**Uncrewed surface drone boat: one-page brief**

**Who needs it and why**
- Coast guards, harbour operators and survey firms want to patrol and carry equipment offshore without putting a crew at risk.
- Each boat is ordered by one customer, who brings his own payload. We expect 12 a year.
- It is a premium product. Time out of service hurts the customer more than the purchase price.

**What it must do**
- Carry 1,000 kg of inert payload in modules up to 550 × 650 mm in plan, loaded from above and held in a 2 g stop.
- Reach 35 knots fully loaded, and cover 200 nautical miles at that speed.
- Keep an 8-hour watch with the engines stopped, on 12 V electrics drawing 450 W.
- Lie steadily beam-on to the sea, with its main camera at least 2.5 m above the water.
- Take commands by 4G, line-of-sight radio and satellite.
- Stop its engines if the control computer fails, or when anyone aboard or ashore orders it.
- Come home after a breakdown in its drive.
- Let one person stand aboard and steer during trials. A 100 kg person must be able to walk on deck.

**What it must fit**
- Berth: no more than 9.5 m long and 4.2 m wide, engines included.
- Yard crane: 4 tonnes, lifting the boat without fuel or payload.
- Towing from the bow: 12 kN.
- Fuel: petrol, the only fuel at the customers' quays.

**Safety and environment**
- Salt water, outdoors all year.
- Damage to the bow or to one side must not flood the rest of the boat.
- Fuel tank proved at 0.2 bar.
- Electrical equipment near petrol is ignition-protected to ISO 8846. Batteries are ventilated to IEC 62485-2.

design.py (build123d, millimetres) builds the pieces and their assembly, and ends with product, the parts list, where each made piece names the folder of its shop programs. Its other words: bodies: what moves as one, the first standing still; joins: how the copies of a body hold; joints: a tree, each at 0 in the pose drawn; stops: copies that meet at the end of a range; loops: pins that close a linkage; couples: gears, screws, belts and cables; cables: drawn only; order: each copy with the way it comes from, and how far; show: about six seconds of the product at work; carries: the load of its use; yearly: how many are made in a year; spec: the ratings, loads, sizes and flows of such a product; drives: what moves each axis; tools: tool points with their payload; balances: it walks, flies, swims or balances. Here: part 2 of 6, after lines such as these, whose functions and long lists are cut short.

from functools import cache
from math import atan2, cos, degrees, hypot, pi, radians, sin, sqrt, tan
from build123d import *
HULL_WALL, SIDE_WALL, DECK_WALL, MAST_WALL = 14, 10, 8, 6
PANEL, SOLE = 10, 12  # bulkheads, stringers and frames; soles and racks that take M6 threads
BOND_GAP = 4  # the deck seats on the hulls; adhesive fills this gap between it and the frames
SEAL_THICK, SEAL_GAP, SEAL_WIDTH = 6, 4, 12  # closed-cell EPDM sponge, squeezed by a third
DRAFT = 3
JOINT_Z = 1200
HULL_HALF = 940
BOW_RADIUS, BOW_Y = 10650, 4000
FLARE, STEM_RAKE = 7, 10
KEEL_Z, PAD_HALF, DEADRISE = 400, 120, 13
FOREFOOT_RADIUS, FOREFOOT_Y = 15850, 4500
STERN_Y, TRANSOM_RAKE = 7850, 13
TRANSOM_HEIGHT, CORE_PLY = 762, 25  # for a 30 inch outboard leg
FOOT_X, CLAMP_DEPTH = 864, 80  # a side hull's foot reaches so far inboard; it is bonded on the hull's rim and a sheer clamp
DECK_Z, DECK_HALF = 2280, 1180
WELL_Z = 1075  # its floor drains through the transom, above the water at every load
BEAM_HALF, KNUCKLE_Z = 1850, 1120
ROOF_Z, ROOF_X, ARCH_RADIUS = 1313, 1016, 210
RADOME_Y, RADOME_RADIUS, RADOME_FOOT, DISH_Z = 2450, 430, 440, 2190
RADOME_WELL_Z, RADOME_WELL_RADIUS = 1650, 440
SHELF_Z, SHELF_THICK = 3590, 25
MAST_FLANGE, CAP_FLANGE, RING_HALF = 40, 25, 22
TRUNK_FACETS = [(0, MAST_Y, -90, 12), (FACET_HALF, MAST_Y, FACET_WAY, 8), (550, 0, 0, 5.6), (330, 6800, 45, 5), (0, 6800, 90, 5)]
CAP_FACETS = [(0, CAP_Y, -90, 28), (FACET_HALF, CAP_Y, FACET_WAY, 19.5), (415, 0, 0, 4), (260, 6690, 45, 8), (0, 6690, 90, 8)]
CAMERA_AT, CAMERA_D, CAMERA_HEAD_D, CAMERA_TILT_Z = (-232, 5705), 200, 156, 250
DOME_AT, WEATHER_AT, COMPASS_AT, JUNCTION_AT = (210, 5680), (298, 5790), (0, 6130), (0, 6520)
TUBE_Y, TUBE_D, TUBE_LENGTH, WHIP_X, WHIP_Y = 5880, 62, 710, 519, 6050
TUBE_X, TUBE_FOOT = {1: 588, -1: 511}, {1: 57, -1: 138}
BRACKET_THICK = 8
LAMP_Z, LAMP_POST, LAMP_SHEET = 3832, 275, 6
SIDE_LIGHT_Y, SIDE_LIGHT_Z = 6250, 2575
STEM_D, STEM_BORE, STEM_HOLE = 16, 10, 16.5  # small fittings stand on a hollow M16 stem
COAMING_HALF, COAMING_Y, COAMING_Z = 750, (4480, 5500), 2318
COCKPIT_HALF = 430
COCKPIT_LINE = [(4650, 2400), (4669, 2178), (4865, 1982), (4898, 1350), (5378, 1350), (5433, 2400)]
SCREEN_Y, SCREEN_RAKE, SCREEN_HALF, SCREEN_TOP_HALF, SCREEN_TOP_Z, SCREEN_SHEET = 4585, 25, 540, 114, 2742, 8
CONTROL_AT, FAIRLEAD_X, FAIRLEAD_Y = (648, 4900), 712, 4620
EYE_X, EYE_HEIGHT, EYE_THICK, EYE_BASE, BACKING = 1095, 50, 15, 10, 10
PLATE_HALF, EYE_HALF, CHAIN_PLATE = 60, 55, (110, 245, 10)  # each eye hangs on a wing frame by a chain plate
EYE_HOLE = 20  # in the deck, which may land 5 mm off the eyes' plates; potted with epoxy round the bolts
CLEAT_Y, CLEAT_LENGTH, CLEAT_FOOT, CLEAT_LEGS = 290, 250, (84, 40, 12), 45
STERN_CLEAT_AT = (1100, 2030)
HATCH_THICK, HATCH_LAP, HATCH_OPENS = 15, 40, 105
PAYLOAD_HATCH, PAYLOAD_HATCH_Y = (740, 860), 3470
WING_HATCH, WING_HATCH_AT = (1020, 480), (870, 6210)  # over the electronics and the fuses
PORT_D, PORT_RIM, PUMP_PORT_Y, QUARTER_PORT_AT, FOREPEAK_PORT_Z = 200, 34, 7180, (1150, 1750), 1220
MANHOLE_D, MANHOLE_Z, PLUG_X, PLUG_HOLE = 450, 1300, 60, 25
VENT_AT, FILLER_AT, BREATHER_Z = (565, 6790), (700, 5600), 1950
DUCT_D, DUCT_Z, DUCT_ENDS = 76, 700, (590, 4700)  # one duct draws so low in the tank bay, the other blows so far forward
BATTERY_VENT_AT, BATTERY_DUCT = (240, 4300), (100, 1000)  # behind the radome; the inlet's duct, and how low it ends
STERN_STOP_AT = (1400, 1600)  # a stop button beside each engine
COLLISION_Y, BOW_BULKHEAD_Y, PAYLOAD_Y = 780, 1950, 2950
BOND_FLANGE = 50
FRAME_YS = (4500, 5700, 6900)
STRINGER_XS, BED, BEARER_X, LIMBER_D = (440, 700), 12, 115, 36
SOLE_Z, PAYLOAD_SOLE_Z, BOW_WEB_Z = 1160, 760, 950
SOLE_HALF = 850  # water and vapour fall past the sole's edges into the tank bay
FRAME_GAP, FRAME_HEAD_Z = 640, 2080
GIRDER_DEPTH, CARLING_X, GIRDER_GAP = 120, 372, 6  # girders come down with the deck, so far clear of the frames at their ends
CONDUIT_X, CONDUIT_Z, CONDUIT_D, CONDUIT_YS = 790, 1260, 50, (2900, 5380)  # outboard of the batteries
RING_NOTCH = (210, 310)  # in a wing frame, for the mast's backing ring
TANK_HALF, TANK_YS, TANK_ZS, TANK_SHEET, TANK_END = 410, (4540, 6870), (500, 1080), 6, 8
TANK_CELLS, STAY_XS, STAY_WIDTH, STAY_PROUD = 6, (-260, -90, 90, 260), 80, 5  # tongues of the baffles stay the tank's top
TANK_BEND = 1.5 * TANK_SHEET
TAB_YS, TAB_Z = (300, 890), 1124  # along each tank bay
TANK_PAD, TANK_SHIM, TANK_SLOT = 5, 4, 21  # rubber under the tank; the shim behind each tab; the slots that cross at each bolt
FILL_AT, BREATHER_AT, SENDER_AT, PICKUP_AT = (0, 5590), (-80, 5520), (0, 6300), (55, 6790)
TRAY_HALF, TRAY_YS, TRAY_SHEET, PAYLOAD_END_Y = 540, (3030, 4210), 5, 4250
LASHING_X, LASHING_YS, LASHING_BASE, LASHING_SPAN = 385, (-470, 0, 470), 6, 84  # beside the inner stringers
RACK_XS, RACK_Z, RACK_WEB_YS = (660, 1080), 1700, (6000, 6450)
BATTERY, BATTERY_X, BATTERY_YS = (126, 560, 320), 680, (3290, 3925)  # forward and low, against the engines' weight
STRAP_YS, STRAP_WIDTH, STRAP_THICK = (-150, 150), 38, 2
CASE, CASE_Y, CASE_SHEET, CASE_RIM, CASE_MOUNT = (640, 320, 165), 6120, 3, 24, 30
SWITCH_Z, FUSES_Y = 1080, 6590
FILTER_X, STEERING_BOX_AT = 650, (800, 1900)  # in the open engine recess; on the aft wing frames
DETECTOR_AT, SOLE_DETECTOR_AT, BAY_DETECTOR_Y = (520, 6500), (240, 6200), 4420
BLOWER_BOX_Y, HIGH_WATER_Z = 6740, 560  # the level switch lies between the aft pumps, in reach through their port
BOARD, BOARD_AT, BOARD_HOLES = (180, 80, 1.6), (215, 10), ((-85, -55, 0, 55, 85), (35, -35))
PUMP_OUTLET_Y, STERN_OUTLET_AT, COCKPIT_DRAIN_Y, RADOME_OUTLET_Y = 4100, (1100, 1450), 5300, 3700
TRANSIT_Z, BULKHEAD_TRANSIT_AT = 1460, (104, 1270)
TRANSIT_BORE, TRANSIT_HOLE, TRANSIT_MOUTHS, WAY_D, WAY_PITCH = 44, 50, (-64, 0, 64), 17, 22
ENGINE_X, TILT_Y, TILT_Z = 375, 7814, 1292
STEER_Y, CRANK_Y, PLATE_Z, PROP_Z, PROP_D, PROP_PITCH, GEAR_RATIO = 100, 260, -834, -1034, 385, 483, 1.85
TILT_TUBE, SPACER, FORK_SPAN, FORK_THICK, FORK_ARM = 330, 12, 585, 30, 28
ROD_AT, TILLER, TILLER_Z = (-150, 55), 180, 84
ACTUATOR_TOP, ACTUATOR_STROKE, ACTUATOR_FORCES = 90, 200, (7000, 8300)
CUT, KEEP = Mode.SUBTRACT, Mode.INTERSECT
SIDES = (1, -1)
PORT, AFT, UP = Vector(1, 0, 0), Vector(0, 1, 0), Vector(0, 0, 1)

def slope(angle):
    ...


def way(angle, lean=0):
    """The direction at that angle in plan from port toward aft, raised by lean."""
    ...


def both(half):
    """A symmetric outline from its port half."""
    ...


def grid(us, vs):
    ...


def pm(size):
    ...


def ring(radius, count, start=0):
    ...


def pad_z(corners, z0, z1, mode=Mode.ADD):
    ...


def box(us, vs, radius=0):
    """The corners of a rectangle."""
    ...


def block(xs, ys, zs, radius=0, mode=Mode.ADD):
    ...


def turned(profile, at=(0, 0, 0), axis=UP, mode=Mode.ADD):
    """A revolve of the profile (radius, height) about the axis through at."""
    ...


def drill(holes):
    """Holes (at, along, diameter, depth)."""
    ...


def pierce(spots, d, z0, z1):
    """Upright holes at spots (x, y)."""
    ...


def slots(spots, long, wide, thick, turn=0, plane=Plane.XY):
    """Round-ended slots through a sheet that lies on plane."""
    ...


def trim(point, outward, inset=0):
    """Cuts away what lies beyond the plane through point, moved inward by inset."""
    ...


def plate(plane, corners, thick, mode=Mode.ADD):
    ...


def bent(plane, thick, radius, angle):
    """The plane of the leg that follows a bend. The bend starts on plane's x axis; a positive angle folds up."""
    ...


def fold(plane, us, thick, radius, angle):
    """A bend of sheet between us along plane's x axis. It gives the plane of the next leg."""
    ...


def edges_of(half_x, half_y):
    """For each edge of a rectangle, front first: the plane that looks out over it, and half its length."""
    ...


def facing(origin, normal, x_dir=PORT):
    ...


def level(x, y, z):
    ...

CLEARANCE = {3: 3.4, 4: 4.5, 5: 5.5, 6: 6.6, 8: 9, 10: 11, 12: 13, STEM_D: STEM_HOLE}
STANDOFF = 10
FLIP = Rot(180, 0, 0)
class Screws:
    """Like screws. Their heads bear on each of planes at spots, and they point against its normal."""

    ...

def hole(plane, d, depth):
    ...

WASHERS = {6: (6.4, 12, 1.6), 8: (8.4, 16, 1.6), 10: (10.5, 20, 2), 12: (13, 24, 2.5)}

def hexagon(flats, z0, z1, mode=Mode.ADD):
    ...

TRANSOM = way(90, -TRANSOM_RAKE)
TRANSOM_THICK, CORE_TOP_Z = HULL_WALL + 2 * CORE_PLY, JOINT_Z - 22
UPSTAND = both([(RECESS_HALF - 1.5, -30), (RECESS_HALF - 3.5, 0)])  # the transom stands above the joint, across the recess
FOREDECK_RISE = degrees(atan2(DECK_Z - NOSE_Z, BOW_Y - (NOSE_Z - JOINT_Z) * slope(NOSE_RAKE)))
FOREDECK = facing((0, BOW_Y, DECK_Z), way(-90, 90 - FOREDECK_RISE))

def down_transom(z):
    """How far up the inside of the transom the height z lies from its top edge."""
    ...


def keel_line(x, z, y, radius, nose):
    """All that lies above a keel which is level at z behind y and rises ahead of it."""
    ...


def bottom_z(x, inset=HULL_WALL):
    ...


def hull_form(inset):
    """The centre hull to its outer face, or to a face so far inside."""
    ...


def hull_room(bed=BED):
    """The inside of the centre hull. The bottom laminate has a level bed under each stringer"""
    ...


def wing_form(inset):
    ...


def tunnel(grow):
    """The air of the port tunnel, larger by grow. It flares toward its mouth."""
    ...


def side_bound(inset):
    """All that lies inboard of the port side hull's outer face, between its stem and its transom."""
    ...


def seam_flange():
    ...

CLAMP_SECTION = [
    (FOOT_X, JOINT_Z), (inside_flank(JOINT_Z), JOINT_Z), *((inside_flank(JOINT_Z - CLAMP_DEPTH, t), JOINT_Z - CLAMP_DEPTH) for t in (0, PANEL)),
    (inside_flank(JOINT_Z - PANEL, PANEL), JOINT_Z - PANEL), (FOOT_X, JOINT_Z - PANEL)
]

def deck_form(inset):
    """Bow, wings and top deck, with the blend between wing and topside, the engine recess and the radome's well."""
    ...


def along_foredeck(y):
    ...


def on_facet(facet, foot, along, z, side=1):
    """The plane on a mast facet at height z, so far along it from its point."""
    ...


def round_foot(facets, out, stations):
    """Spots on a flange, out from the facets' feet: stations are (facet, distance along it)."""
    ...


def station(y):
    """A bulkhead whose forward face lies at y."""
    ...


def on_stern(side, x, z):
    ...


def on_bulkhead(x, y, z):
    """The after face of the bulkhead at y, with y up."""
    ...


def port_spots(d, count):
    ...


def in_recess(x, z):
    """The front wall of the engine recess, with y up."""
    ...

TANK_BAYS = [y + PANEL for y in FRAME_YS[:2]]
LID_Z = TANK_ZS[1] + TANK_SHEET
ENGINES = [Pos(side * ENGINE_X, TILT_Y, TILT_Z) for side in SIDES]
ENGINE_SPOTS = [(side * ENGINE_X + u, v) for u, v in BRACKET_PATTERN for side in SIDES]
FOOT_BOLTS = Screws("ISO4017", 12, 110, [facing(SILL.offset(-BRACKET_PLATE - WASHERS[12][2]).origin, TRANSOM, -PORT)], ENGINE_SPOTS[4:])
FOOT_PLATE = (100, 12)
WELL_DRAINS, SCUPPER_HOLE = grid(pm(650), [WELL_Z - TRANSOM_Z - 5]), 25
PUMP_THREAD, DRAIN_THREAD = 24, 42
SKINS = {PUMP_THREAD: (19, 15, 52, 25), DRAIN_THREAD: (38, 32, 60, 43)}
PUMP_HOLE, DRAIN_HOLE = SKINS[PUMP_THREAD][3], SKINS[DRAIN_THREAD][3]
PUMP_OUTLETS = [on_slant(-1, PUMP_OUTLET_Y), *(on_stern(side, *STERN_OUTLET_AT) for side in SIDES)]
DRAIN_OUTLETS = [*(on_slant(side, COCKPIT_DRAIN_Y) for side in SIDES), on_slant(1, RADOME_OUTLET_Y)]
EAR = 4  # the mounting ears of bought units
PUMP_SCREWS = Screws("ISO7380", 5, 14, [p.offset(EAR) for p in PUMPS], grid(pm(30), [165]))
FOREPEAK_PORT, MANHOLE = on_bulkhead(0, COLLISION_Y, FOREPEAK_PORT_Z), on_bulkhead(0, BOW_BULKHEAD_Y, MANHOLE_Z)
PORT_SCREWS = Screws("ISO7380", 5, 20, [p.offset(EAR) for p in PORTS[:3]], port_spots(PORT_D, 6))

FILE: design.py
FOREPEAK_SCREWS = Screws("ISO7380", 5, 25, [FOREPEAK_PORT.offset(EAR)], PORT_SCREWS.spots)
MANHOLE_SCREWS = Screws("ISO7380", 5, 25, [MANHOLE.offset(EAR)], port_spots(MANHOLE_D, 12))
PORT_HOLES = PORT_SCREWS.holes(EAR, DECK_WALL + 4)
WELL_HOLES = PORT_HOLES[: len(PORT_SCREWS.spots)]
HIGH_WATER = on_bulkhead(0, FRAME_YS[2], HIGH_WATER_Z)
HIGH_WATER_SCREWS = Screws("ISO7380", 5, 14, [HIGH_WATER.offset(EAR)], grid([0], pm(45)))
FILTERS = [in_recess(side * FILTER_X, TRANSIT_Z) for side in SIDES]
FILTER_SCREWS = Screws("ISO7380", 5, 20, [p.offset(EAR) for p in FILTERS], grid(pm(35), [55]))
STEERING_BOXES = [facing((side * STEERING_BOX_AT[0], FRAME_YS[2], STEERING_BOX_AT[1]), -AFT) for side in SIDES]
STEERING_BOX_SCREWS = Screws("ISO7380", 5, 14, [p.offset(EAR) for p in STEERING_BOXES], grid([0], pm(78)))

TAB_X = STRINGER_XS[0] - PANEL - TANK_SHIM - TANK_SHEET  # the inner face of a tab's upright leg
TABS = [facing((side * (TAB_X - TANK_BEND), y + u, LID_Z), UP, AFT * -side) for side in SIDES for y in TANK_BAYS for u in TAB_YS]
TANK_BOLTS = Screws("ISO4017", 10, 40, [
    facing((side * (TAB_X - WASHERS[10][2]), y + u, TAB_Z), PORT * -side, AFT * -side) for side in SIDES for y in TANK_BAYS for u in TAB_YS
])
TANK_GRIP = WASHERS[10][2] + TANK_SHEET + TANK_SHIM + PANEL
SENDER_GASKET, SENDER = 2, level(*SENDER_AT, LID_Z + 1.6)  # the gasket is squeezed by a fifth
# SAE J1810 five-hole flange: unevenly spaced on a 54 mm circle, so that it fits one way
SENDER_SCREWS = Screws("ISO7380", 5, 12, [SENDER.offset(EAR)], [ring(27, 1, angle)[0] for angle in (0, *pm(68), *pm(140))])
DETECTOR = level(*DETECTOR_AT, SOLE_Z)
# On the sole, between the hose joints; and at the top of the payload bay, over the batteries
GAS_DETECTORS = [level(*SOLE_DETECTOR_AT, SOLE_Z), facing((PANEL - CARLING_X, BAY_DETECTOR_Y, DECK_Z - 45), PORT, AFT)]
DUCT_TEES = [facing((side * VENT_AT[0], VENT_AT[1], SOLE_Z), UP, branch) for side, branch in zip(SIDES, (-PORT, -AFT))]
TRAY = level(0, sum(TRAY_YS) / 2, PAYLOAD_SOLE_Z)
LASHINGS = [Plane(TRAY.location * Pos(u, v, TRAY_SHEET)) for u, v in grid(pm(LASHING_X), LASHING_YS)]
TRAY_BOLTS = Screws("ISO7380", 10, 35, [p.offset(LASHING_BASE) for p in LASHINGS], grid([0], pm(LASHING_SPAN / 2)))
BATTERIES = [level(x, y, PAYLOAD_SOLE_Z) for x, y in grid(pm(BATTERY_X), BATTERY_YS)]
BATTERY_SCREWS = Screws("ISO7380", 6, 16, [p.offset(EAR) for p in BATTERIES], grid(pm(40), pm(BATTERY[1] / 2 + 22)))
BOX_HALF = BATTERY[0] / 2 + 7
STRAPS = [Plane(p.location * Pos(0, v, 0)) for p in BATTERIES for v in STRAP_YS]
RACK_X = sum(RACK_XS) / 2
# Battery switches on the tank bulkhead; fuse block and drive contactors on the racks
PANELS = [facing((0, FRAME_YS[0], SWITCH_Z), -AFT, UP), *(facing((side * RACK_X, FUSES_Y, RACK_Z), UP, AFT) for side in SIDES)]
PANEL_SCREWS = Screws("ISO7380", 6, 16, [p.offset(EAR) for p in PANELS], grid([0], pm(192)))
BLOWER_BOX = facing((RACK_X, BLOWER_BOX_Y, RACK_Z), UP, AFT)
BLOWER_BOX_SCREWS = Screws("ISO7380", 5, 14, [BLOWER_BOX.offset(EAR)], grid([0], pm(88)))

# Electronics: (name, size, place in its case)
CASES = [facing((side * RACK_X, CASE_Y, RACK_Z + CASE_MOUNT), UP, AFT * -side) for side in SIDES]  # y is outboard
TERMINALS = ((600, 40, 60), (0, -95))
CONTROL_UNITS = {
    "Terminal rail": TERMINALS, "Main computer": ((220, 170, 62), (-160, 30)), "Inertial unit": ((70, 60, 36), (110, 110)),
    "Engine gateway": ((90, 90, 36), (15, 108)), "Ethernet switch": ((140, 110, 40), (40, -5))
}
RADIO_UNITS = {
    "Terminal rail": TERMINALS, "Satellite modem": ((200, 170, 45), (-170, 30)), "Cellular router": ((130, 95, 45), (5, 106)),
    "Data radio": ((120, 90, 45), (180, -10)), "Converter": ((150, 110, 60), (30, -5)), "Video encoder": ((80, 100, 30), (200, 100))
}
CASE_UNITS = (CONTROL_UNITS, RADIO_UNITS)


def unit_spots(size):
    return [
        (15 - size[0] / 2, 12 - size[1] / 2), (size[0] / 2 - 15, size[1] / 2 - 12),
        *([(15 - size[0] / 2, size[1] / 2 - 12), (size[0] / 2 - 15, 12 - size[1] / 2)] if size[1] > 150 else [])
    ]


def case_spots(units):
    return [(x + u, y + v) for size, (x, y) in units.values() for u, v in unit_spots(size)]


def unit_copies(name):
    return [
        case.location * Pos(*units[name][1], CASE_SHEET) * make_unit(units[name][0]) for case,
        units in zip(CASES, CASE_UNITS) if name in units
    ]


UNIT_SCREWS = Screws("ISO4762", 4, 10, [
    Plane(case.location * Pos(u, v, 0) * FLIP) for case, units in zip(CASES, CASE_UNITS) for u, v in case_spots(units)
])
MOUNT_SCREWS = Screws("ISO7380", 6, 12, [c.offset(CASE_SHEET) for c in CASES], grid(pm(CASE[0] / 2 - 30), pm(CASE[1] / 2 - 25)))
CASE_HALVES, CASE_TOP = [size / 2 + 2 * CASE_SHEET for size in CASE[:2]], CASE[2] + 2 * CASE_SHEET  # over the walls
RIM_THICK, LID_THICK, RIM_Z = 8, 4, CASE_TOP + SEAL_GAP  # the rim stands above the walls, and stops the lid
RIM_SPOTS = [*grid((0, *pm(230)), pm(CASE_HALVES[1] + 14)), *grid(pm(CASE_HALVES[0] + 14), pm(90))]
LID_SCREWS = Screws("ISO7380", 5, 12, [c.offset(RIM_Z + LID_THICK) for c in CASES], RIM_SPOTS)
BOARD_PLACE = CASES[0].location * Pos(*BOARD_AT, STANDOFF)
BOARD_SCREWS = Screws("ISO4762", 3, 6, [Plane(BOARD_PLACE).offset(BOARD[2])], grid(*BOARD_HOLES))
ENTRY_Z, ENTRY_XS = 45, (-208, 0, 208)
WAYS = [mouth + u for mouth in TRANSIT_MOUTHS for u in pm(-WAY_PITCH / 2)]
WINDOW_WAYS = [(k - 3.5) * WAY_PITCH for k in range(8)]
CASE_WAYS = [x + u for x in ENTRY_XS for u in WINDOW_WAYS]
CASE_TRANSITS = [facing(c.from_local_coords((u, -CASE_HALVES[1], ENTRY_Z)), -c.y_dir, c.x_dir) for c in CASES for u in ENTRY_XS]
ENGINE_TRANSITS = [in_recess(side * ENGINE_X, TRANSIT_Z) for side in SIDES]
TRANSIT_SCREWS = Screws("ISO7380", 5, 20, [p.offset(EAR) for p in ENGINE_TRANSITS], grid(pm(85), pm(33)))
BULKHEAD_TRANSITS = [facing((side * BULKHEAD_TRANSIT_AT[0], FRAME_YS[0], BULKHEAD_TRANSIT_AT[1]), -AFT) for side in SIDES]
BULKHEAD_TRANSIT_SCREWS = Screws("ISO7380", 5, 14, [p.offset(EAR) for p in BULKHEAD_TRANSITS], TRANSIT_SCREWS.spots)
MOUTHS = [Plane(p.location * Pos(u, 0, 0)) for p in (*ENGINE_TRANSITS, *BULKHEAD_TRANSITS) for u in TRANSIT_MOUTHS]

# On deck
HATCHES = [
    (FOREDECK.shift_origin(FOREDECK.from_local_coords((0, along_foredeck(PAYLOAD_HATCH_Y)))), PAYLOAD_HATCH),
    *((facing((side * WING_HATCH_AT[0], WING_HATCH_AT[1], DECK_Z), UP, AFT * -side), WING_HATCH) for side in SIDES)
]
HATCH_TOP = SEAL_GAP + HATCH_THICK
HINGE_OUT, HINGE_Z, HINGE_SHARE, LATCH_IN = 10, HATCH_TOP + EAR, 0.28, 75


def hinge_spots(size):
    return grid(pm(round(HINGE_SHARE * size[0])), [size[1] / 2 + HINGE_OUT])


def latch_spots(size):
    """(u, v, turn): a latch faces each hinge, and the long payload hatch has one on each side too."""
    wide, long = size
    flanks = [(side * (wide / 2 - LATCH_IN), 0, side * 90) for side in SIDES] if long > wide else []
    return [*((u, LATCH_IN - long / 2, 0) for u, v in hinge_spots(size)), *flanks]


HINGES = [Plane(plane.location * Pos(u, v, 0)) for plane, size in HATCHES for u, v in hinge_spots(size)]
LATCHES = [Plane(plane.location * Pos(u, v, 0) * Rot(0, 0, turn)) for plane, size in HATCHES for u, v, turn in latch_spots(size)]
LATCHES_OF = [[
    n for n, on in enumerate(k for k, (plane, size) in enumerate(HATCHES) for _ in latch_spots(size)) if on == hatch
] for hatch in range(len(HATCHES))]
HINGE_SCREWS = Screws("ISO7380", 5, 20, [p.offset(EAR) for p in HINGES], grid(pm(25), [30]))
LEAF_SCREWS = Screws("ISO7380", 5, 30, [p.offset(HINGE_Z) for p in HINGES], grid(pm(25), [-82]))
CAM_THICK = 5
CAM_SCREWS = Screws("ISO7380", 6, 10, [Plane(p.offset(-DECK_WALL - CAM_THICK - WASHERS[6][2]).location * FLIP) for p in LATCHES])
EYES = [level(x, y + PANEL + CHAIN_PLATE[2] / 2, DECK_Z) for x, y in grid(pm(EYE_X), FRAME_YS[::2])]
EYE_DROP = DECK_WALL + BOND_GAP + BACKING  # to the underside of its backing plate
EYE_BOLTS = Screws("ISO7380", 10, 35, [p.offset(EYE_BASE) for p in EYES], grid(pm(27), pm(32)))
CHAIN_PLATES = [facing(p.from_local_coords((0, -CHAIN_PLATE[2] / 2, -EYE_DROP)), AFT, -PORT) for p in EYES]
CHAIN_BOLTS = Screws("ISO4017", 12, 40, [p.offset(CHAIN_PLATE[2]) for p in CHAIN_PLATES], grid(pm(30), (-70, -140, -210)))
CLEAT = FOREDECK.shift_origin(FOREDECK.from_local_coords((0, along_foredeck(CLEAT_Y))))
CLEATS = [CLEAT, *(Plane(on_stern(side, *STERN_CLEAT_AT).location * Rot(0, 0, 90)) for side in SIDES)]
CLEAT_SCREWS = Screws("ISO7380", 10, 35, [p.offset(CLEAT_FOOT[2]) for p in CLEATS], grid(pm(29), pm(CLEAT_LEGS)))
VENTS, BATTERY_VENTS = ([level(side * x, y, DECK_Z) for side in SIDES] for x, y in (VENT_AT, BATTERY_VENT_AT))
VENT_SCREWS = Screws("ISO7380", 5, 20, [p.offset(EAR) for p in (*VENTS, *BATTERY_VENTS)], ring(98, 3))
FILLER, BREATHER = level(*FILLER_AT, DECK_Z), in_recess(0, BREATHER_Z)
STERN_STOPS = [on_stern(side, *STERN_STOP_AT) for side in SIDES]
FILLER_SCREWS = Screws("ISO7380", 5, 20, [FILLER.offset(EAR), BREATHER.offset(EAR)], ring(41, 3))
RADOME_FLOOR = level(0, RADOME_Y, RADOME_WELL_Z)
RADOME_BOLTS = Screws("ISO4017", 12, 30, [facing((0, RADOME_Y, RADOME_WELL_Z - DECK_WALL - WASHERS[12][2]), -UP)], grid(pm(150), pm(150)))
RADOME_DRAIN = level(0, RADOME_Y + 362, RADOME_WELL_Z)
RADOME_SEAL = (490, 490 + 2 * SEAL_WIDTH, SEAL_THICK)  # round the bolts and the cable hole
MAST_BOLTS = Screws(
    "ISO7380", 10, 25, [Plane.XY.offset(DECK_Z + MAST_WALL)],
    round_foot(TRUNK_FACETS, MAST_FLANGE / 2, [(0, 60), (1, 290), (1, 540), (2, 6180), (2, 6480), (4, -220)])
)

# Crew position
CONSOLE = facing((0, (COCKPIT_LINE[1][0] + COCKPIT_LINE[2][0]) / 2, (COCKPIT_LINE[1][1] + COCKPIT_LINE[2][1]) / 2), way(90, 45))
HELM_SCREWS = Screws("ISO7380", 6, 20, [Plane(CONSOLE.offset(-DECK_WALL).location * FLIP)], grid(pm(49.5 / 2), pm(49.5 / 2)))
STOP_BUTTON, LANYARD, CREW_KEY = (CONSOLE.shift_origin(CONSOLE.from_local_coords(spot)) for spot in ((280, 0), (-280, -40), (-280, 50)))
CONTROL = level(*CONTROL_AT, COAMING_Z)
SCREEN_FOOT = level(0, SCREEN_Y, COAMING_Z)
SCREEN_RADIUS, SCREEN_FLANGE = 1.5 * SCREEN_SHEET, 70
SCREEN = bent(Plane.XY, SCREEN_SHEET, SCREEN_RADIUS, 90 - SCREEN_RAKE)
SCREEN_LENGTH = round((SCREEN_TOP_Z - COAMING_Z - SCREEN.origin.Z) / cos(radians(SCREEN_RAKE)))
SCREEN_SCREWS = Screws("ISO7380", 6, 25, [SCREEN_FOOT.offset(SCREEN_SHEET)], grid((*pm(160), *pm(480)), [-44]))
FAIRLEADS = [level(side * FAIRLEAD_X, FAIRLEAD_Y, COAMING_Z) for side in SIDES]
FAIRLEAD_SCREWS = Screws("ISO7380", 5, 20, [p.offset(EAR) for p in FAIRLEADS], grid([0], pm(52)))
COCKPIT_DRAIN_Z = COCKPIT_LINE[4][1] + SKINS[DRAIN_THREAD][2] / 2 + 1
COCKPIT_DRAINS = [facing(
    (side * (COCKPIT_HALF - (COAMING_Z - COCKPIT_DRAIN_Z) * slope(DRAFT)), COCKPIT_DRAIN_Y, COCKPIT_DRAIN_Z), way(90 + 90 * side, DRAFT), AFT
) for side in SIDES]
COCKPIT_HOLES = [
    *(hole(p, DRAIN_HOLE, DECK_WALL + 16) for p in COCKPIT_DRAINS),
    *HELM_SCREWS.holes(0, DECK_WALL + 4), hole(CONSOLE, 25, DECK_WALL + 10),
    *(hole(p, STEM_HOLE, DECK_WALL + 8) for p in (STOP_BUTTON, LANYARD, CONTROL, CREW_KEY)),
    *SCREEN_SCREWS.holes(SCREEN_SHEET, DECK_WALL + 4), *FAIRLEAD_SCREWS.holes(EAR, DECK_WALL + 4),
]
DECK_HOLES = [
    *MAST_BOLTS.holes(MAST_WALL, DECK_WALL + 5), *EYE_BOLTS.holes(EYE_BASE, DECK_WALL + 8, EYE_HOLE),
    *CLEAT_SCREWS.holes(CLEAT_FOOT[2], DECK_WALL + 5), *PORT_HOLES[len(WELL_HOLES) :], *RADOME_BOLTS.holes(WASHERS[12][2], DECK_WALL + 6),
    *(h for screws in (HINGE_SCREWS, VENT_SCREWS, FILLER_SCREWS, TRANSIT_SCREWS, FILTER_SCREWS) for h in screws.holes(EAR, DECK_WALL + 4)),
    hole(RADOME_FLOOR, 25, DECK_WALL + 10), hole(RADOME_DRAIN, DRAIN_HOLE, DECK_WALL + 16), hole(BREATHER, 25, DECK_WALL + 10),
    *(hole(p, PUMP_HOLE, DECK_WALL + 10) for p in PUMP_OUTLETS[1:]), *(hole(p, STEM_HOLE, DECK_WALL + 8) for p in STERN_STOPS),
    # for a socket to reach the nuts under the coaming
    *(hole(level(x, y, DECK_Z), 25, DECK_WALL + 10) for x, y in (*SCREEN_SCREWS.plan(), *FAIRLEAD_SCREWS.plan())),
    *(hole(p, TRANSIT_HOLE, DECK_WALL + 18) for p in MOUTHS[: len(ENGINE_TRANSITS) * len(TRANSIT_MOUTHS)]),
]

# On the mast
SHELF_UNDER = SHELF_Z - SHELF_THICK
SHELF_BOLTS = Screws("ISO7380", 8, 45, [Plane.XY.offset(SHELF_Z)], both([(70, 5950), (330, 6250), (250, 6560)]))
CAP_SCREWS = Screws(
    "ISO7380", 6, 25, [Plane.XY.offset(SHELF_Z + MAST_WALL)], round_foot(CAP_FACETS, 13, [(0, 60), (1, 380), (2, 6400), (4, -180)])
)
CAMERA_SCREWS = Screws("ISO7380", 6, 35, [facing((*CAMERA_AT, SHELF_UNDER - WASHERS[6][2]), -UP)], ring(80, 4, 45))
BRACKET_BOLTS = Screws("ISO7380", 8, 50, [Plane.XY.offset(SHELF_Z + BRACKET_THICK)], grid(pm(455), (TUBE_Y + 20, WHIP_Y - 20)))
SHELF_UNITS = [facing((*at, SHELF_Z), UP, AFT) for at in (COMPASS_AT, JUNCTION_AT)]
SHELF_UNIT_SCREWS = Screws("ISO7380", 5, 14, [p.offset(EAR) for p in SHELF_UNITS], grid([0], pm(132)))
DOME, WEATHER = level(*DOME_AT, SHELF_Z), level(*WEATHER_AT, SHELF_Z)
TUBES = {side: facing((side * TUBE_X[side], TUBE_Y, SHELF_Z + BRACKET_THICK), UP, PORT * side) for side in SIDES}
WHIPS = {side: facing((side * WHIP_X, WHIP_Y, SHELF_Z + BRACKET_THICK), UP, PORT * side) for side in SIDES}
SIDE_LIGHTS = [on_facet(TRUNK_FACETS[2], DECK_Z, SIDE_LIGHT_Y, SIDE_LIGHT_Z, side) for side in SIDES]
LAMP_BEND = 90 - CAP_FACETS[0][3]
LAMP_RADIUS = 2 * LAMP_SHEET
LAMP_LEG = bent(Plane.XY, LAMP_SHEET, LAMP_RADIUS, LAMP_BEND)
LAMP_BRACKET = Plane(Pos(on_facet(CAP_FACETS[0], SHELF_Z, 0, LAMP_Z + LAMP_LEG.origin.Z).origin - LAMP_LEG.origin))
LAMP_SCREWS = Screws("ISO7380", 6, 25, [Plane(LAMP_BRACKET.location * LAMP_LEG.location).offset(LAMP_SHEET)], grid([0], (36, 76)))
POST, MASTHEAD = (Plane(LAMP_BRACKET.location * Pos(0, v, LAMP_SHEET)) for v in (-64, -111))
# Grommets: the leads of camera, dome camera, weather sensor, antennas and lamps
GROMMETS = {
    "camera": on_facet(TRUNK_FACETS[1], DECK_Z, 450, 3500, -1), "dome": on_facet(TRUNK_FACETS[1], DECK_Z, 420, 3500),
    "weather": on_facet(TRUNK_FACETS[1], DECK_Z, 480, 3500),
    **{("tube", side): on_facet(TRUNK_FACETS[1], DECK_Z, 540, 3505, side) for side in SIDES},
    **{("whip", side): on_facet(TRUNK_FACETS[1], DECK_Z, 610, 3515, side) for side in SIDES},
    "masthead": on_facet(CAP_FACETS[0], SHELF_Z, 0, 3715), "post": on_facet(CAP_FACETS[0], SHELF_Z, 0, 3760),
}
GROMMET_D = 12
TRUNK_HOLES = [
    *MAST_BOLTS.holes(0, MAST_WALL + 5), *SHELF_BOLTS.holes(SHELF_THICK, MAST_WALL + 5),
    *(hole(p, STEM_HOLE, MAST_WALL + 8) for p in SIDE_LIGHTS),
    *(hole(p, GROMMET_D, MAST_WALL + 6) for p in GROMMETS.values() if p.origin.Z < SHELF_Z),
]
CAP_HOLES = [
    *CAP_SCREWS.holes(0, MAST_WALL + 4), *LAMP_SCREWS.holes(LAMP_SHEET, MAST_WALL + 4),
    *(hole(p, GROMMET_D, MAST_WALL + 6) for p in GROMMETS.values() if p.origin.Z > SHELF_Z)
]

# Steering
FORK_REACH = round(hypot(*ROD_AT))
FORK_ROOT = TILT_TUBE / 2 + SPACER
FORK_WAY = Vector(0, *ROD_AT).normalized()
FORKS = [Plane(engine * facing((0, 0, 0), (PORT * side).cross(FORK_WAY), PORT * side).location) for engine in ENGINES for side in SIDES]
FORK_BOLTS = Screws("ISO4762", 10, 45, [
    facing(fork.from_local_coords(at), fork.x_dir, fork.y_dir) for fork in FORKS
    for at in ((FORK_ROOT + FORK_ARM, 0), (FORK_SPAN / 2, FORK_REACH))
])
TILLER_PLATE, SLIDER, SLIDER_BORE, SLOT_PLAY = 10, (35, 35, 11), 22, 0.8
TILLER_WASHER, TILLER_BUSH = (10.5, 54, 5), (10.2, SLIDER_BORE - 0.1, 12)
TILLER_SPOT, SLIDER_Z = (0, STEER_Y - TILLER), TILLER_Z + TILLER_WASHER[2]
# The slot outlasts the actuator's stroke, so the hard stops are the forks, which the housing meets
SLIDER_RANGE = (-3, round(TILLER - sqrt(TILLER**2 - (ACTUATOR_STROKE / 2) ** 2)) + 3)
PLATE_SCREWS = Screws(
    "ISO4762", 10, 25, [Plane(engine).offset(ACTUATOR_TOP + TILLER_PLATE) for engine in ENGINES],
    grid(pm(120), (ROD_AT[0] + 22, ROD_AT[0] - 30))
)
TILLER_BOLTS = Screws(
    "ISO4762", 10, 45, [Plane(engine).offset(SLIDER_Z + TILLER_BUSH[2] + TILLER_WASHER[2]) for engine in ENGINES], [TILLER_SPOT]
)

# What is screwed to a thin shell is bolted through it
THROUGH_BOLTS = {
    "Inspection port screw": PORT_SCREWS, "Transit screw": TRANSIT_SCREWS, "Vent screw": VENT_SCREWS, "Filler screw": FILLER_SCREWS,
    "Hinge screw": HINGE_SCREWS, "Fairlead screw": FAIRLEAD_SCREWS, "Filter screw": FILTER_SCREWS, "Leaf screw": LEAF_SCREWS,
    "Forepeak port screw": FOREPEAK_SCREWS, "Manhole screw": MANHOLE_SCREWS
}
BOLTED_WALLS = {LEAF_SCREWS: HATCH_THICK, FOREPEAK_SCREWS: PANEL, MANHOLE_SCREWS: PANEL}  # the others pass the deck's wall
SKIN_FITTINGS = {
    "Skin fitting": (PUMP_THREAD, [(PUMP_OUTLETS[0], SIDE_WALL), *((p, DECK_WALL) for p in PUMP_OUTLETS[1:])]),
    "Drain fitting": (DRAIN_THREAD, [*((p, SIDE_WALL) for p in DRAIN_OUTLETS), *((p, DECK_WALL) for p in (*COCKPIT_DRAINS, RADOME_DRAIN))]),
}


# ---------------------------------------------------------------- Framing
def hull_section(top, gap):
    """The inside of the centre hull abaft the bow, up to top and smaller by gap."""
    wall = HULL_WALL + gap
    flank = lambda z: HULL_HALF - wall / cos(radians(FLARE)) - (JOINT_Z - z) * slope(FLARE)
    chine = KEEL_Z
    for _ in range(8):
        chine = bottom_z(flank(chine), wall)
    return both([(PAD_HALF - wall * slope(DEADRISE / 2), KEEL_Z + wall), (flank(chine), chine), (flank(top), top)])


def cut_at(form, y):
    """The section of a form at y, laid flat."""
    return Plane.XZ.offset(-y).to_local_coords(section(form, Plane.XZ.offset(-y), mode=Mode.PRIVATE))


def conduit_holes():
    pierce(grid(pm(CONDUIT_X), [CONDUIT_Z]), CONDUIT_D + 0.4, 0, PANEL)


def collision_form(below=HULL_WALL, above=DECK_WALL, front=0):
    """The bow over the depth of the collision bulkhead, so far inside hull and deck. The step between them has draft."""
    back = COLLISION_Y + PANEL + BOND_FLANGE
    with BuildPart() as form:
        for shell, beyond in ((hull_form(below), way(90, 89)), (deck_form(above), -way(90, 89))):
            with BuildPart():
                add(shell)
                block(pm(HULL_HALF), (COLLISION_Y + front, back), (KEEL_Z, DECK_Z), mode=KEEP)
                trim((0, back, JOINT_Z), beyond)
    return station(COLLISION_Y).inverse() * form.part


def drain_plug(y):
    """At the foot of the bulkhead at y, beside the keelson."""
    return on_bulkhead(PLUG_X, y, round(stringer_foot(0, y)) + 34)


def collision_moulding():
    with BuildPart() as bulkhead:
        add(collision_form())
        add(collision_form(HULL_WALL + DECK_WALL, HULL_WALL + DECK_WALL, PANEL), mode=CUT)
        turned([(0, -10), (PORT_D / 2 + 1, -10), (PORT_D / 2 - 0.5, 20), (0, 20)], (0, FOREPEAK_PORT_Z, 0), mode=CUT)
    return bulkhead.part

def collision_holes():
    holes = [*((p, CLEARANCE[FOREPEAK_SCREWS.d]) for p in FOREPEAK_SCREWS.places), (drain_plug(COLLISION_Y).location, PLUG_HOLE)]
    return [((p.position.X, p.position.Z, PANEL), -UP, d, PANEL + 2 + 0.3 * d) for p, d in holes]


def make_collision_bulkhead():
    """Watertight, with a bonding flange all round that lies on hull and deck."""
    with BuildPart() as bulkhead:
        add(collision_moulding())
        drill(collision_holes())
    return bulkhead.part


def make_bow_keelson():
    with BuildPart() as web:
        stringer(0, COLLISION_Y + PANEL, BOW_BULKHEAD_Y, BOW_WEB_Z)
        block(pm(BOND_FLANGE + 10), (0, stringer_foot(0, COLLISION_Y) + 2 * PANEL), (0, PANEL), 10, CUT)
    return web.part


def deck_underside(y):
    return min(DECK_Z - DECK_WALL, DECK_Z - DECK_WALL / cos(radians(FOREDECK_RISE)) - (BOW_Y - y) * slope(FOREDECK_RISE))


def under_foredeck(y):
    """A frame's part above the hull joint."""
    with BuildPart() as upper:
        extrude(cut_at(deck_form(DECK_WALL + BOND_GAP), y), PANEL, dir=UP)
        trim((0, JOINT_Z, 0), -AFT)
    return upper.part


def make_foredeck_bond(y):
    """The adhesive between such a frame and the deck."""
    with BuildPart() as bond:
        add(deck_form(DECK_WALL))
        block(pm(HULL_HALF), (y, y + PANEL), (JOINT_Z, DECK_Z), mode=KEEP)
        add(station(y) * under_foredeck(y), mode=CUT)
    return bond.part


def make_bow_bulkhead(y, to_deck=True):
    """Its square edge touches at the forward face; the bonding fillet fills the wedge behind."""
    with BuildPart() as bulkhead:
        extrude(cut_at(hull_room(BED + 3), y), PANEL, dir=UP)
        trim((0, JOINT_Z, 0), AFT)
        if to_deck:
            add(under_foredeck(y))
            for places, d in (
                ([MANHOLE.location], MANHOLE_D), (MANHOLE_SCREWS.places, CLEARANCE[MANHOLE_SCREWS.d]), ([drain_plug(y).location], PLUG_HOLE)
            ):
                pierce([(p.position.X, p.position.Z) for p in places], d, 0, PANEL)
        else:
            pierce(grid(pm(50), [stringer_foot(0, y) + 32]), LIMBER_D, 0, PANEL)
    return bulkhead.part


def make_payload_frame():
    """An arch on the payload bulkhead, which carries the foredeck between radome and hatch."""
    with BuildPart() as frame:
        add(under_foredeck(PAYLOAD_Y))
        pad_z([(FRAME_GAP + 30, JOINT_Z - 90), (440, 1880, 120), (-440, 1880, 120), (-FRAME_GAP - 30, JOINT_Z - 90)], 0, PANEL, CUT)
        conduit_holes()
    return frame.part


def make_girder(y0, y1):
    """A web under the deck, from y0 to y1."""
    knee = BOW_Y + DECK_WALL * slope(FOREDECK_RISE / 2)
    edge = [(y - y0, deck_underside(y)) for y in (y0, *([knee] if y1 > knee else []), y1)]
    with BuildPart() as web:
        pad_z([*((u, z - GIRDER_DEPTH) for u, z in edge), *edge[::-1]], 0, PANEL)
    return web.part


BOW_GIRDER_YS = (COLLISION_Y + PANEL + BOND_FLANGE + BOND_GAP, BOW_BULKHEAD_Y - GIRDER_GAP)
CARLING_YS = (PAYLOAD_Y + PANEL + GIRDER_GAP, FRAME_YS[0] - GIRDER_GAP)
# The gap at the bow girder's after end, and at each end of the carlings
GIRDER_ENDS = [
    Pos(x, y, round(deck_underside(y)) - GIRDER_DEPTH / 2)
    for x, y in ((0, BOW_GIRDER_YS[1]), *grid(pm(CARLING_X - PANEL / 2), (CARLING_YS[0] - GIRDER_GAP, CARLING_YS[1])))
]


def make_carling():
    """Air passes it to the battery vents. The starboard one carries the gas detector."""
    with BuildPart() as web:
        add(make_girder(*CARLING_YS))
        pierce([(BATTERY_VENT_AT[1] - CARLING_YS[0], DECK_Z - 50)], 40, 0, PANEL)
        pierce([(BAY_DETECTOR_Y - CARLING_YS[0], GAS_DETECTORS[1].origin.Z)], STEM_D, 0, PANEL)
    return web.part


def make_girder_bond():
    """The adhesive between a girder's end and its frame."""
    with BuildPart() as bond:
        block(pm(PANEL / 2), (0, GIRDER_GAP), pm(GIRDER_DEPTH / 2 - 8))
    return bond.part


def make_bulkhead(k):
    """The three bulkheads of the tank bay. The middle one cradles the tank."""
    with BuildPart() as bulkhead:
        extrude(cut_at(hull_room(BED + 3), FRAME_YS[1]), PANEL, dir=UP)
        trim((0, JOINT_Z, 0), AFT)
        for side in SIDES:
            pad_z([(side * x, z) for x, z in CLAMP_SECTION][::side], 0, PANEL, CUT)
        if k == 1:
            block(pm(TANK_HALF + 8), (TANK_ZS[0] - TANK_PAD, JOINT_Z + 50), (0, PANEL), 5, CUT)
            pierce(grid(pm(VENT_AT[0]), [DUCT_Z]), DUCT_D + 14, 0, PANEL)
        if k:
            pierce([(0, KEEL_Z + HULL_WALL + 32)], LIMBER_D, 0, PANEL)
        else:
            pierce([(p.position.X, p.position.Z) for p in PANEL_SCREWS.places[:2]], PANEL_SCREWS.d, 0, PANEL)
        for screws in (PUMP_SCREWS, HIGH_WATER_SCREWS):
            pierce([(p.position.X, p.position.Z) for p in screws.places if abs(p.position.Y - FRAME_YS[k]) < 50], screws.d, 0, PANEL)
    return bulkhead.part


def wing_section(gap, closed):
    """The inside of the port wing, so far from the deck, and notched for the plates that lie under it."""
    eye = (EYE_X - PLATE_HALF, EYE_X + PLATE_HALF if closed and not gap else BEAM_HALF)
    with BuildPart() as inside:
        extrude(cut_at(wing_form(DECK_WALL + gap), FRAME_YS[1]), PANEL, dir=UP)
        extrude(cut_at(side_bound(SIDE_WALL), FRAME_YS[1]), PANEL, dir=UP, mode=KEEP)
        extrude(cut_at(seam_flange(), FRAME_YS[1]), PANEL, dir=UP, mode=CUT)
        for x0, x1 in [eye] if closed else [eye, RING_NOTCH]:
            block((x0 - gap, x1 + gap), (DECK_Z - EYE_DROP - gap, DECK_Z + 20), (0, PANEL), gap, CUT)
    return inside.part


def make_wing_bond(closed=False):
    """The adhesive between a wing frame and the deck."""
    with BuildPart() as bond:
        add(wing_section(0, closed))
        add(wing_section(BOND_GAP, closed), mode=CUT)
    return bond.part


def make_wing_frame(closed=False):
    """Half a ring frame: it stands on a bulkhead, carries the top deck and reaches over the tunnel into the side hull.
    closed: it carries the tank bulkhead on to the deck, vapour-tight, between the petrol's room and the batteries'."""
    foot = FOOT_X - 1
    arch = [(0, JOINT_Z)] if closed else [(FRAME_GAP, JOINT_Z), (FRAME_GAP, FRAME_HEAD_Z, 150), (0, FRAME_HEAD_Z)]
    fitted = BULKHEAD_TRANSIT_SCREWS if closed else STEERING_BOX_SCREWS
    with BuildPart() as frame:
        add(wing_section(BOND_GAP, closed))
        extrude(cut_at(tunnel(SIDE_WALL), FRAME_YS[1]), PANEL, dir=UP, mode=CUT)
        pad_z([(0, 0), (ROOF_X, 0), (ROOF_X, JOINT_Z + SIDE_WALL), (foot, JOINT_Z + SIDE_WALL), (foot, JOINT_Z), *arch], 0, PANEL, CUT)
        if closed:
            pierce([(BULKHEAD_TRANSIT_AT[0] + u, BULKHEAD_TRANSIT_AT[1]) for u in TRANSIT_MOUTHS], TRANSIT_HOLE, 0, PANEL)
        else:
            pad_z([(1120, 1600, 50), (1420, 1600, 50), (1220, 1950, 50), (1120, 1950, 50)], 0, PANEL, CUT)
        conduit_holes()
        for places, d in ((CHAIN_BOLTS.places[: len(CHAIN_BOLTS.spots)], CLEARANCE[CHAIN_BOLTS.d]), (fitted.places, fitted.d)):
            pierce([(p.position.X, p.position.Z) for p in places if p.position.X > 0], d, 0, PANEL)
    return frame.part


def stringer_foot(x, y):
    radius = FOREFOOT_RADIUS - HULL_WALL
    return bottom_z(x) + radius - sqrt(radius**2 - min(y - FOREFOOT_Y, 0) ** 2)


def stringer(x, y0, y1, top):
    """A stringer's web between two bulkheads, on the bottom at x, with a limber hole that lets the bilge drain."""
    keel = Plane.YZ.to_local_coords(keel_line(0, bottom_z(x), FOREFOOT_Y, FOREFOOT_RADIUS - HULL_WALL, 0))
    block((0, y1 - y0), (0, top), (0, PANEL))
    extrude(Pos(-y0, 0, 0) * keel, PANEL, dir=UP, mode=KEEP)
    limber = min(y1, STERN_Y - 300) - 60
    block([limber - y0 + u for u in pm(LIMBER_D / 2)], (0, stringer_foot(x, limber) + 24), (0, PANEL), 12, CUT)


def make_stringer(x, y0, y1, top=PAYLOAD_SOLE_Z - PANEL):
    with BuildPart() as web:
        stringer(x, y0 + PANEL, y1, top)
    return web.part


def make_outer_payload_stringer():
    """The battery straps cross it under the sole."""
    y0, top = PAYLOAD_Y + PANEL, PAYLOAD_SOLE_Z - PANEL
    with BuildPart() as web:
        stringer(STRINGER_XS[1], y0, FRAME_YS[0], top)
        for y, v in grid(BATTERY_YS, STRAP_YS):
            block([y + v - y0 + u for u in pm(STRAP_WIDTH / 2 + 4)], (top - 10, top + 10), (0, PANEL), 4, CUT)
    return web.part


def make_tank_stringer(x):
    with BuildPart() as web:
        stringer(x, TANK_BAYS[0], FRAME_YS[1], SOLE_Z - SOLE)
        if x == STRINGER_XS[0]:
            slots(grid(TAB_YS, [TAB_Z]), TANK_SLOT, CLEARANCE[TANK_BOLTS.d], PANEL, 90)  # upright: the tank never hangs on its tabs
            pierce(grid((150, 595, 1000), [bottom_z(x) + 70]), 80, 0, PANEL)  # the blowers sweep under the tank through these
        pierce(grid((300, 890), [850]), 220, 0, PANEL)
    return web.part


def make_tank_bearer():
    return make_stringer(0, FRAME_YS[0], FRAME_YS[1], TANK_ZS[0] - TANK_PAD)


def make_tank_pad():
    """A rubber channel on a bearer's edge. The tank's bottom lies on it."""
    length = FRAME_YS[1] - TANK_BAYS[0]
    with BuildPart() as pad:
        block(pm(PANEL / 2 + 4), (0, length), (-10, TANK_PAD))
        block(pm(PANEL / 2), (0, length), (-10, 0), mode=CUT)
    return pad.part


def make_tank_shim():
    """It drops over a tank bolt, behind the tab. Its thickness is picked on assembly, from 2 to 8."""
    slot = CLEARANCE[TANK_BOLTS.d]
    with BuildPart() as shim:
        block(pm(45), (-22, 18), (0, TANK_SHIM), 5)
        slots([(0, slot / 2 - 20)], 40, slot, TANK_SHIM, 90)
    return shim.part


def make_aft_stringer(x):
    """It carries the splash well and takes the engines' thrust from the transom."""
    y0 = FRAME_YS[2] + PANEL
    with BuildPart() as web:
        stringer(x, y0, STERN_Y, WELL_Z - DECK_WALL)
        trim((STERN_Y - y0, JOINT_Z, 0), Vector(TRANSOM.Y, TRANSOM.Z, 0), TRANSOM_THICK)
        pierce([(300, 840)], 160, 0, PANEL)
    return web.part


def make_transom_core():
    with BuildPart() as core:
        pad_z([(x, down_transom(z)) for x, z in hull_section(CORE_TOP_Z, 3)], 0, CORE_PLY)
        block(pm(UPSTAND[1][0]), (down_transom(CORE_TOP_Z) - 10, 0), (0, CORE_PLY))
        pierce(ENGINE_SPOTS, CLEARANCE[12], 0, CORE_PLY)
        pierce(WELL_DRAINS, SCUPPER_HOLE, 0, CORE_PLY)
    return core.part


def make_foot_plate():
    """It is bonded to the transom core, and takes one of an engine's lower bolts."""
    with BuildPart() as backing:
        block(pm(FOOT_PLATE[0] / 2), pm(FOOT_PLATE[0] / 2), (0, FOOT_PLATE[1]), 15)
        pierce([(0, 0)], FOOT_BOLTS.d, 0, FOOT_PLATE[1])
    return backing.part


def make_payload_sole():
    with BuildPart() as sole:
        block(pm(800), (PAYLOAD_Y + PANEL, PAYLOAD_END_Y), (0, PANEL), 10)
        pierce(TRAY_BOLTS.plan(), CLEARANCE[10], 0, PANEL)
        pierce(BATTERY_SCREWS.plan(), BATTERY_SCREWS.d, 0, PANEL)
        for (x, y, z), side in grid([strap.origin for strap in STRAPS], SIDES):
            block((x + side * BOX_HALF, x + side * (BOX_HALF + 12)), [y + v for v in pm(STRAP_WIDTH / 2 + 5)], (0, PANEL), 4, CUT)
    return sole.part


def make_tank_sole(k):
    with BuildPart() as sole:
        block(pm(SOLE_HALF), (TANK_BAYS[k], FRAME_YS[k + 1]), (0, SOLE), 10)
        if k == 0:
            pierce([FILL_AT], 60, 0, SOLE)
            pierce([BREATHER_AT], 30, 0, SOLE)
        else:
            pierce([SENDER_AT], 100, 0, SOLE)
            block(pm(PICKUP_AT[0] + 55), [PICKUP_AT[1] + v for v in pm(55)], (0, SOLE), 25, CUT)  # the way to the valves
            pierce(grid(pm(VENT_AT[0]), [VENT_AT[1]]), DUCT_D + 14, 0, SOLE)
            pierce([DETECTOR_AT, SOLE_DETECTOR_AT], STEM_D, 0, SOLE)
    return sole.part


def make_equipment_rack():
    """It lies between two wing frames, within arm's reach under a wing hatch. The starboard one is turned over."""
    with BuildPart() as rack:
        block(RACK_XS, (TANK_BAYS[1], FRAME_YS[2]), (0, SOLE))
        for screws in (MOUNT_SCREWS, PANEL_SCREWS, BLOWER_BOX_SCREWS):
            pierce([spot for spot in screws.plan() if spot[0] > RACK_XS[0]], screws.d, 0, SOLE)
    return rack.part


def make_rack_web():
    """It stands on the sole and on the tunnel roof."""
    (inboard, outboard), step, roof = RACK_XS, SOLE_HALF, ROOF_Z + SIDE_WALL
    with BuildPart() as web:
        pad_z([
            (inboard, SOLE_Z), (step, SOLE_Z), (step, roof, 40), (outboard + 220, roof), (outboard + 220, roof + 30),
            (outboard, RACK_Z - SOLE), (inboard, RACK_Z - SOLE)
        ], 0, PANEL)
        pierce([(RACK_X, (roof + RACK_Z - SOLE) / 2)], 220, 0, PANEL)
    return web.part


def make_tube(d, wall, length):
    with BuildPart() as tube:
        turned(box((d / 2 - wall, d / 2), (0, length)))
    return tube.part


# ---------------------------------------------------------------- Fuel tank, 1050 litres, and payload tray
TANK_LENGTH, TANK_DEPTH = TANK_YS[1] - TANK_YS[0], TANK_ZS[1] - TANK_ZS[0]
BAFFLE_YS = [TANK_YS[0] + TANK_LENGTH * k / TANK_CELLS for k in range(1, TANK_CELLS)]  # the middle one backs the shells' seam
NECK_HEIGHT = 150
VALVE_THREAD, VALVE_SHANK, VALVE_SOCKET, VALVE_TOP = 20, 14, 6, 58
PICKUP_BOSS = (VALVE_THREAD, 58, 16)
BOSS_Z = LID_Z + PICKUP_BOSS[2]
PICKUP_TOP = BOSS_Z + VALVE_SOCKET
PICKUP = (10, 1, PICKUP_TOP - TANK_ZS[0] - 24)


def make_tank_shell():
    """Half the tank's length: bottom and sides."""
    t, half = TANK_SHEET, TANK_HALF - TANK_SHEET - TANK_BEND
    with BuildPart() as shell:
        block(pm(half), pm(TANK_LENGTH / 4), (0, t))
        for edge, run in edges_of(half, TANK_LENGTH / 4)[2:]:
            plate(fold(edge, pm(run), t, TANK_BEND, 90), box(pm(run), (0, TANK_DEPTH - t - TANK_BEND)), t)
    return shell.part


def make_tank_wall(baffle):
    """An end of the tank, or a baffle with its openings. A baffle's tongues pass through the top, and are welded all round outside."""
    half, foot, t = TANK_HALF - TANK_SHEET, TANK_SHEET, TANK_SHEET if baffle else TANK_END
    with BuildPart() as wall:
        pad_z([(-half, foot, TANK_BEND + 1), (half, foot, TANK_BEND + 1), (half, TANK_DEPTH), (-half, TANK_DEPTH)], 0, t)
        if baffle:
            pierce(grid(pm(half), (foot, TANK_DEPTH)), 140, 0, t)
            pierce([(0, TANK_DEPTH / 2)], 200, 0, t)
            for x in STAY_XS:
                block([x + u for u in pm(STAY_WIDTH / 2)], (TANK_DEPTH, TANK_DEPTH + TANK_SHEET + STAY_PROUD), (0, t))
    return wall.part


def make_tank_lid():
    with BuildPart() as lid:
        block(pm(TANK_HALF), TANK_YS, (0, TANK_SHEET))
        for spots, d in (
            ([FILL_AT], 32), ([BREATHER_AT], 12), ([SENDER_AT], 38), (grid(pm(PICKUP_AT[0]), [PICKUP_AT[1]]), 24), (SENDER_SCREWS.plan(), 5)
        ):
            pierce(spots, d, 0, TANK_SHEET)
        with BuildSketch() as mortises:
            with Locations(*grid(STAY_XS, BAFFLE_YS)):
                Rectangle(STAY_WIDTH + 0.6, TANK_SHEET + 0.6)
        extrude(mortises.sketch, TANK_SHEET, mode=CUT)
    return lid.part


def make_tank_tab():
    t = TANK_SHEET
    with BuildPart() as tab:
        pad_z([(-50, -70, 8), (50, -70, 8), (50, 0), (-50, 0)], 0, t)
        leg = fold(Plane.XY, pm(50), t, TANK_BEND, 90)
        plate(leg, [(-50, 0), (50, 0), (50, 42, 8), (-50, 42, 8)], t)
        slots([(0, TAB_Z - LID_Z - t - TANK_BEND)], TANK_SLOT, CLEARANCE[TANK_BOLTS.d], t, plane=leg)
    return tab.part


def neck_profile(hose, bore, foot):
    """A spigot with a welding foot, and a bead for a hose of that bore: (radius, height) from the top down."""
    r, h = hose / 2, NECK_HEIGHT * (1 if hose > 20 else 0.7)
    return [(r - 1, h), (r + 0.8, h - 4), (r + 0.8, h - 6), (r, h - 8), (r, 8), (r + 2, 6), (foot / 2, 6), (foot / 2, 0)], bore


FILL_NECK, BREATHER_NECK = neck_profile(38, 30, 48), neck_profile(16, 11, 38)


def make_neck(profile, bore):
    with BuildPart() as neck:
        turned([(bore / 2, profile[0][1]), *profile, (bore / 2, 0)])
    return neck.part


def make_fuel_sender():
    with BuildPart() as sender:
        turned([(0, -540), (6, -540), (6, 0), (35, 0), (35, EAR), (16, EAR), (16, 24), (0, 24)])
        pierce(SENDER_SCREWS.spots, CLEARANCE[5], 0, EAR)
    return sender.part


def make_sender_gasket():
    with BuildPart() as gasket:
        turned(box((19, 35), (0, SENDER_GASKET)))
        pierce(SENDER_SCREWS.spots, CLEARANCE[5], 0, SENDER_GASKET)
    return gasket.part


DETECTOR_HEAD = 30


def make_vapour_detector():
    """It screws into the sole, and its sensor hangs low in the tank bay."""
    with BuildPart() as detector:
        turned([(0, DUCT_ENDS[0] - SOLE_Z), (6, DUCT_ENDS[0] - SOLE_Z), (6, -SOLE), (STEM_D / 2, -SOLE), (STEM_D / 2, 0), (0, 0)])
        hexagon(30, 0, DETECTOR_HEAD)
    return detector.part


def make_gas_detector():
    """It screws into a panel, and takes in air through the sintered ring under its plug."""
    with BuildPart() as detector:
        turned(box((0, STEM_D / 2), (-SOLE, 0)))
        hexagon(30, 0, 12)
        turned(box((0, 13), (12, DETECTOR_HEAD)))
    return detector.part


def make_siphon_valve():
    """It screws into its boss on a bonded seal. The pickup is swaged into its shank, and the feed hose goes on its barb."""
    with BuildPart() as valve:
        turned([
            (0, -VALVE_SHANK), (VALVE_THREAD / 2, -VALVE_SHANK), (VALVE_THREAD / 2, 30), (5, 30), (5, VALVE_TOP - 8), (5.8, VALVE_TOP - 7),
            (4.6, VALVE_TOP), (0, VALVE_TOP)
        ])
        hexagon(27, 0, 16)
        pierce([(0, 0)], PICKUP[0], -VALVE_SHANK, VALVE_SOCKET)
        pierce([(0, 0)], 7, VALVE_SOCKET, VALVE_TOP)
    return valve.part


def make_lashing_eye():
    """It is bolted through tray and sole, so that the lashings pull on the hull and leave the tray's rim alone."""
    with BuildPart() as eye:
        with Locations(Pos(0, 0, 24) * Rot(0, 90, 0)):
            Torus(22, 6)
        trim((0, 0, 1), -UP)
        block(pm(20), pm(LASHING_SPAN / 2 + 16), (0, LASHING_BASE), 12)
        pierce(TRAY_BOLTS.spots, CLEARANCE[TRAY_BOLTS.d], 0, LASHING_BASE)
    return eye.part
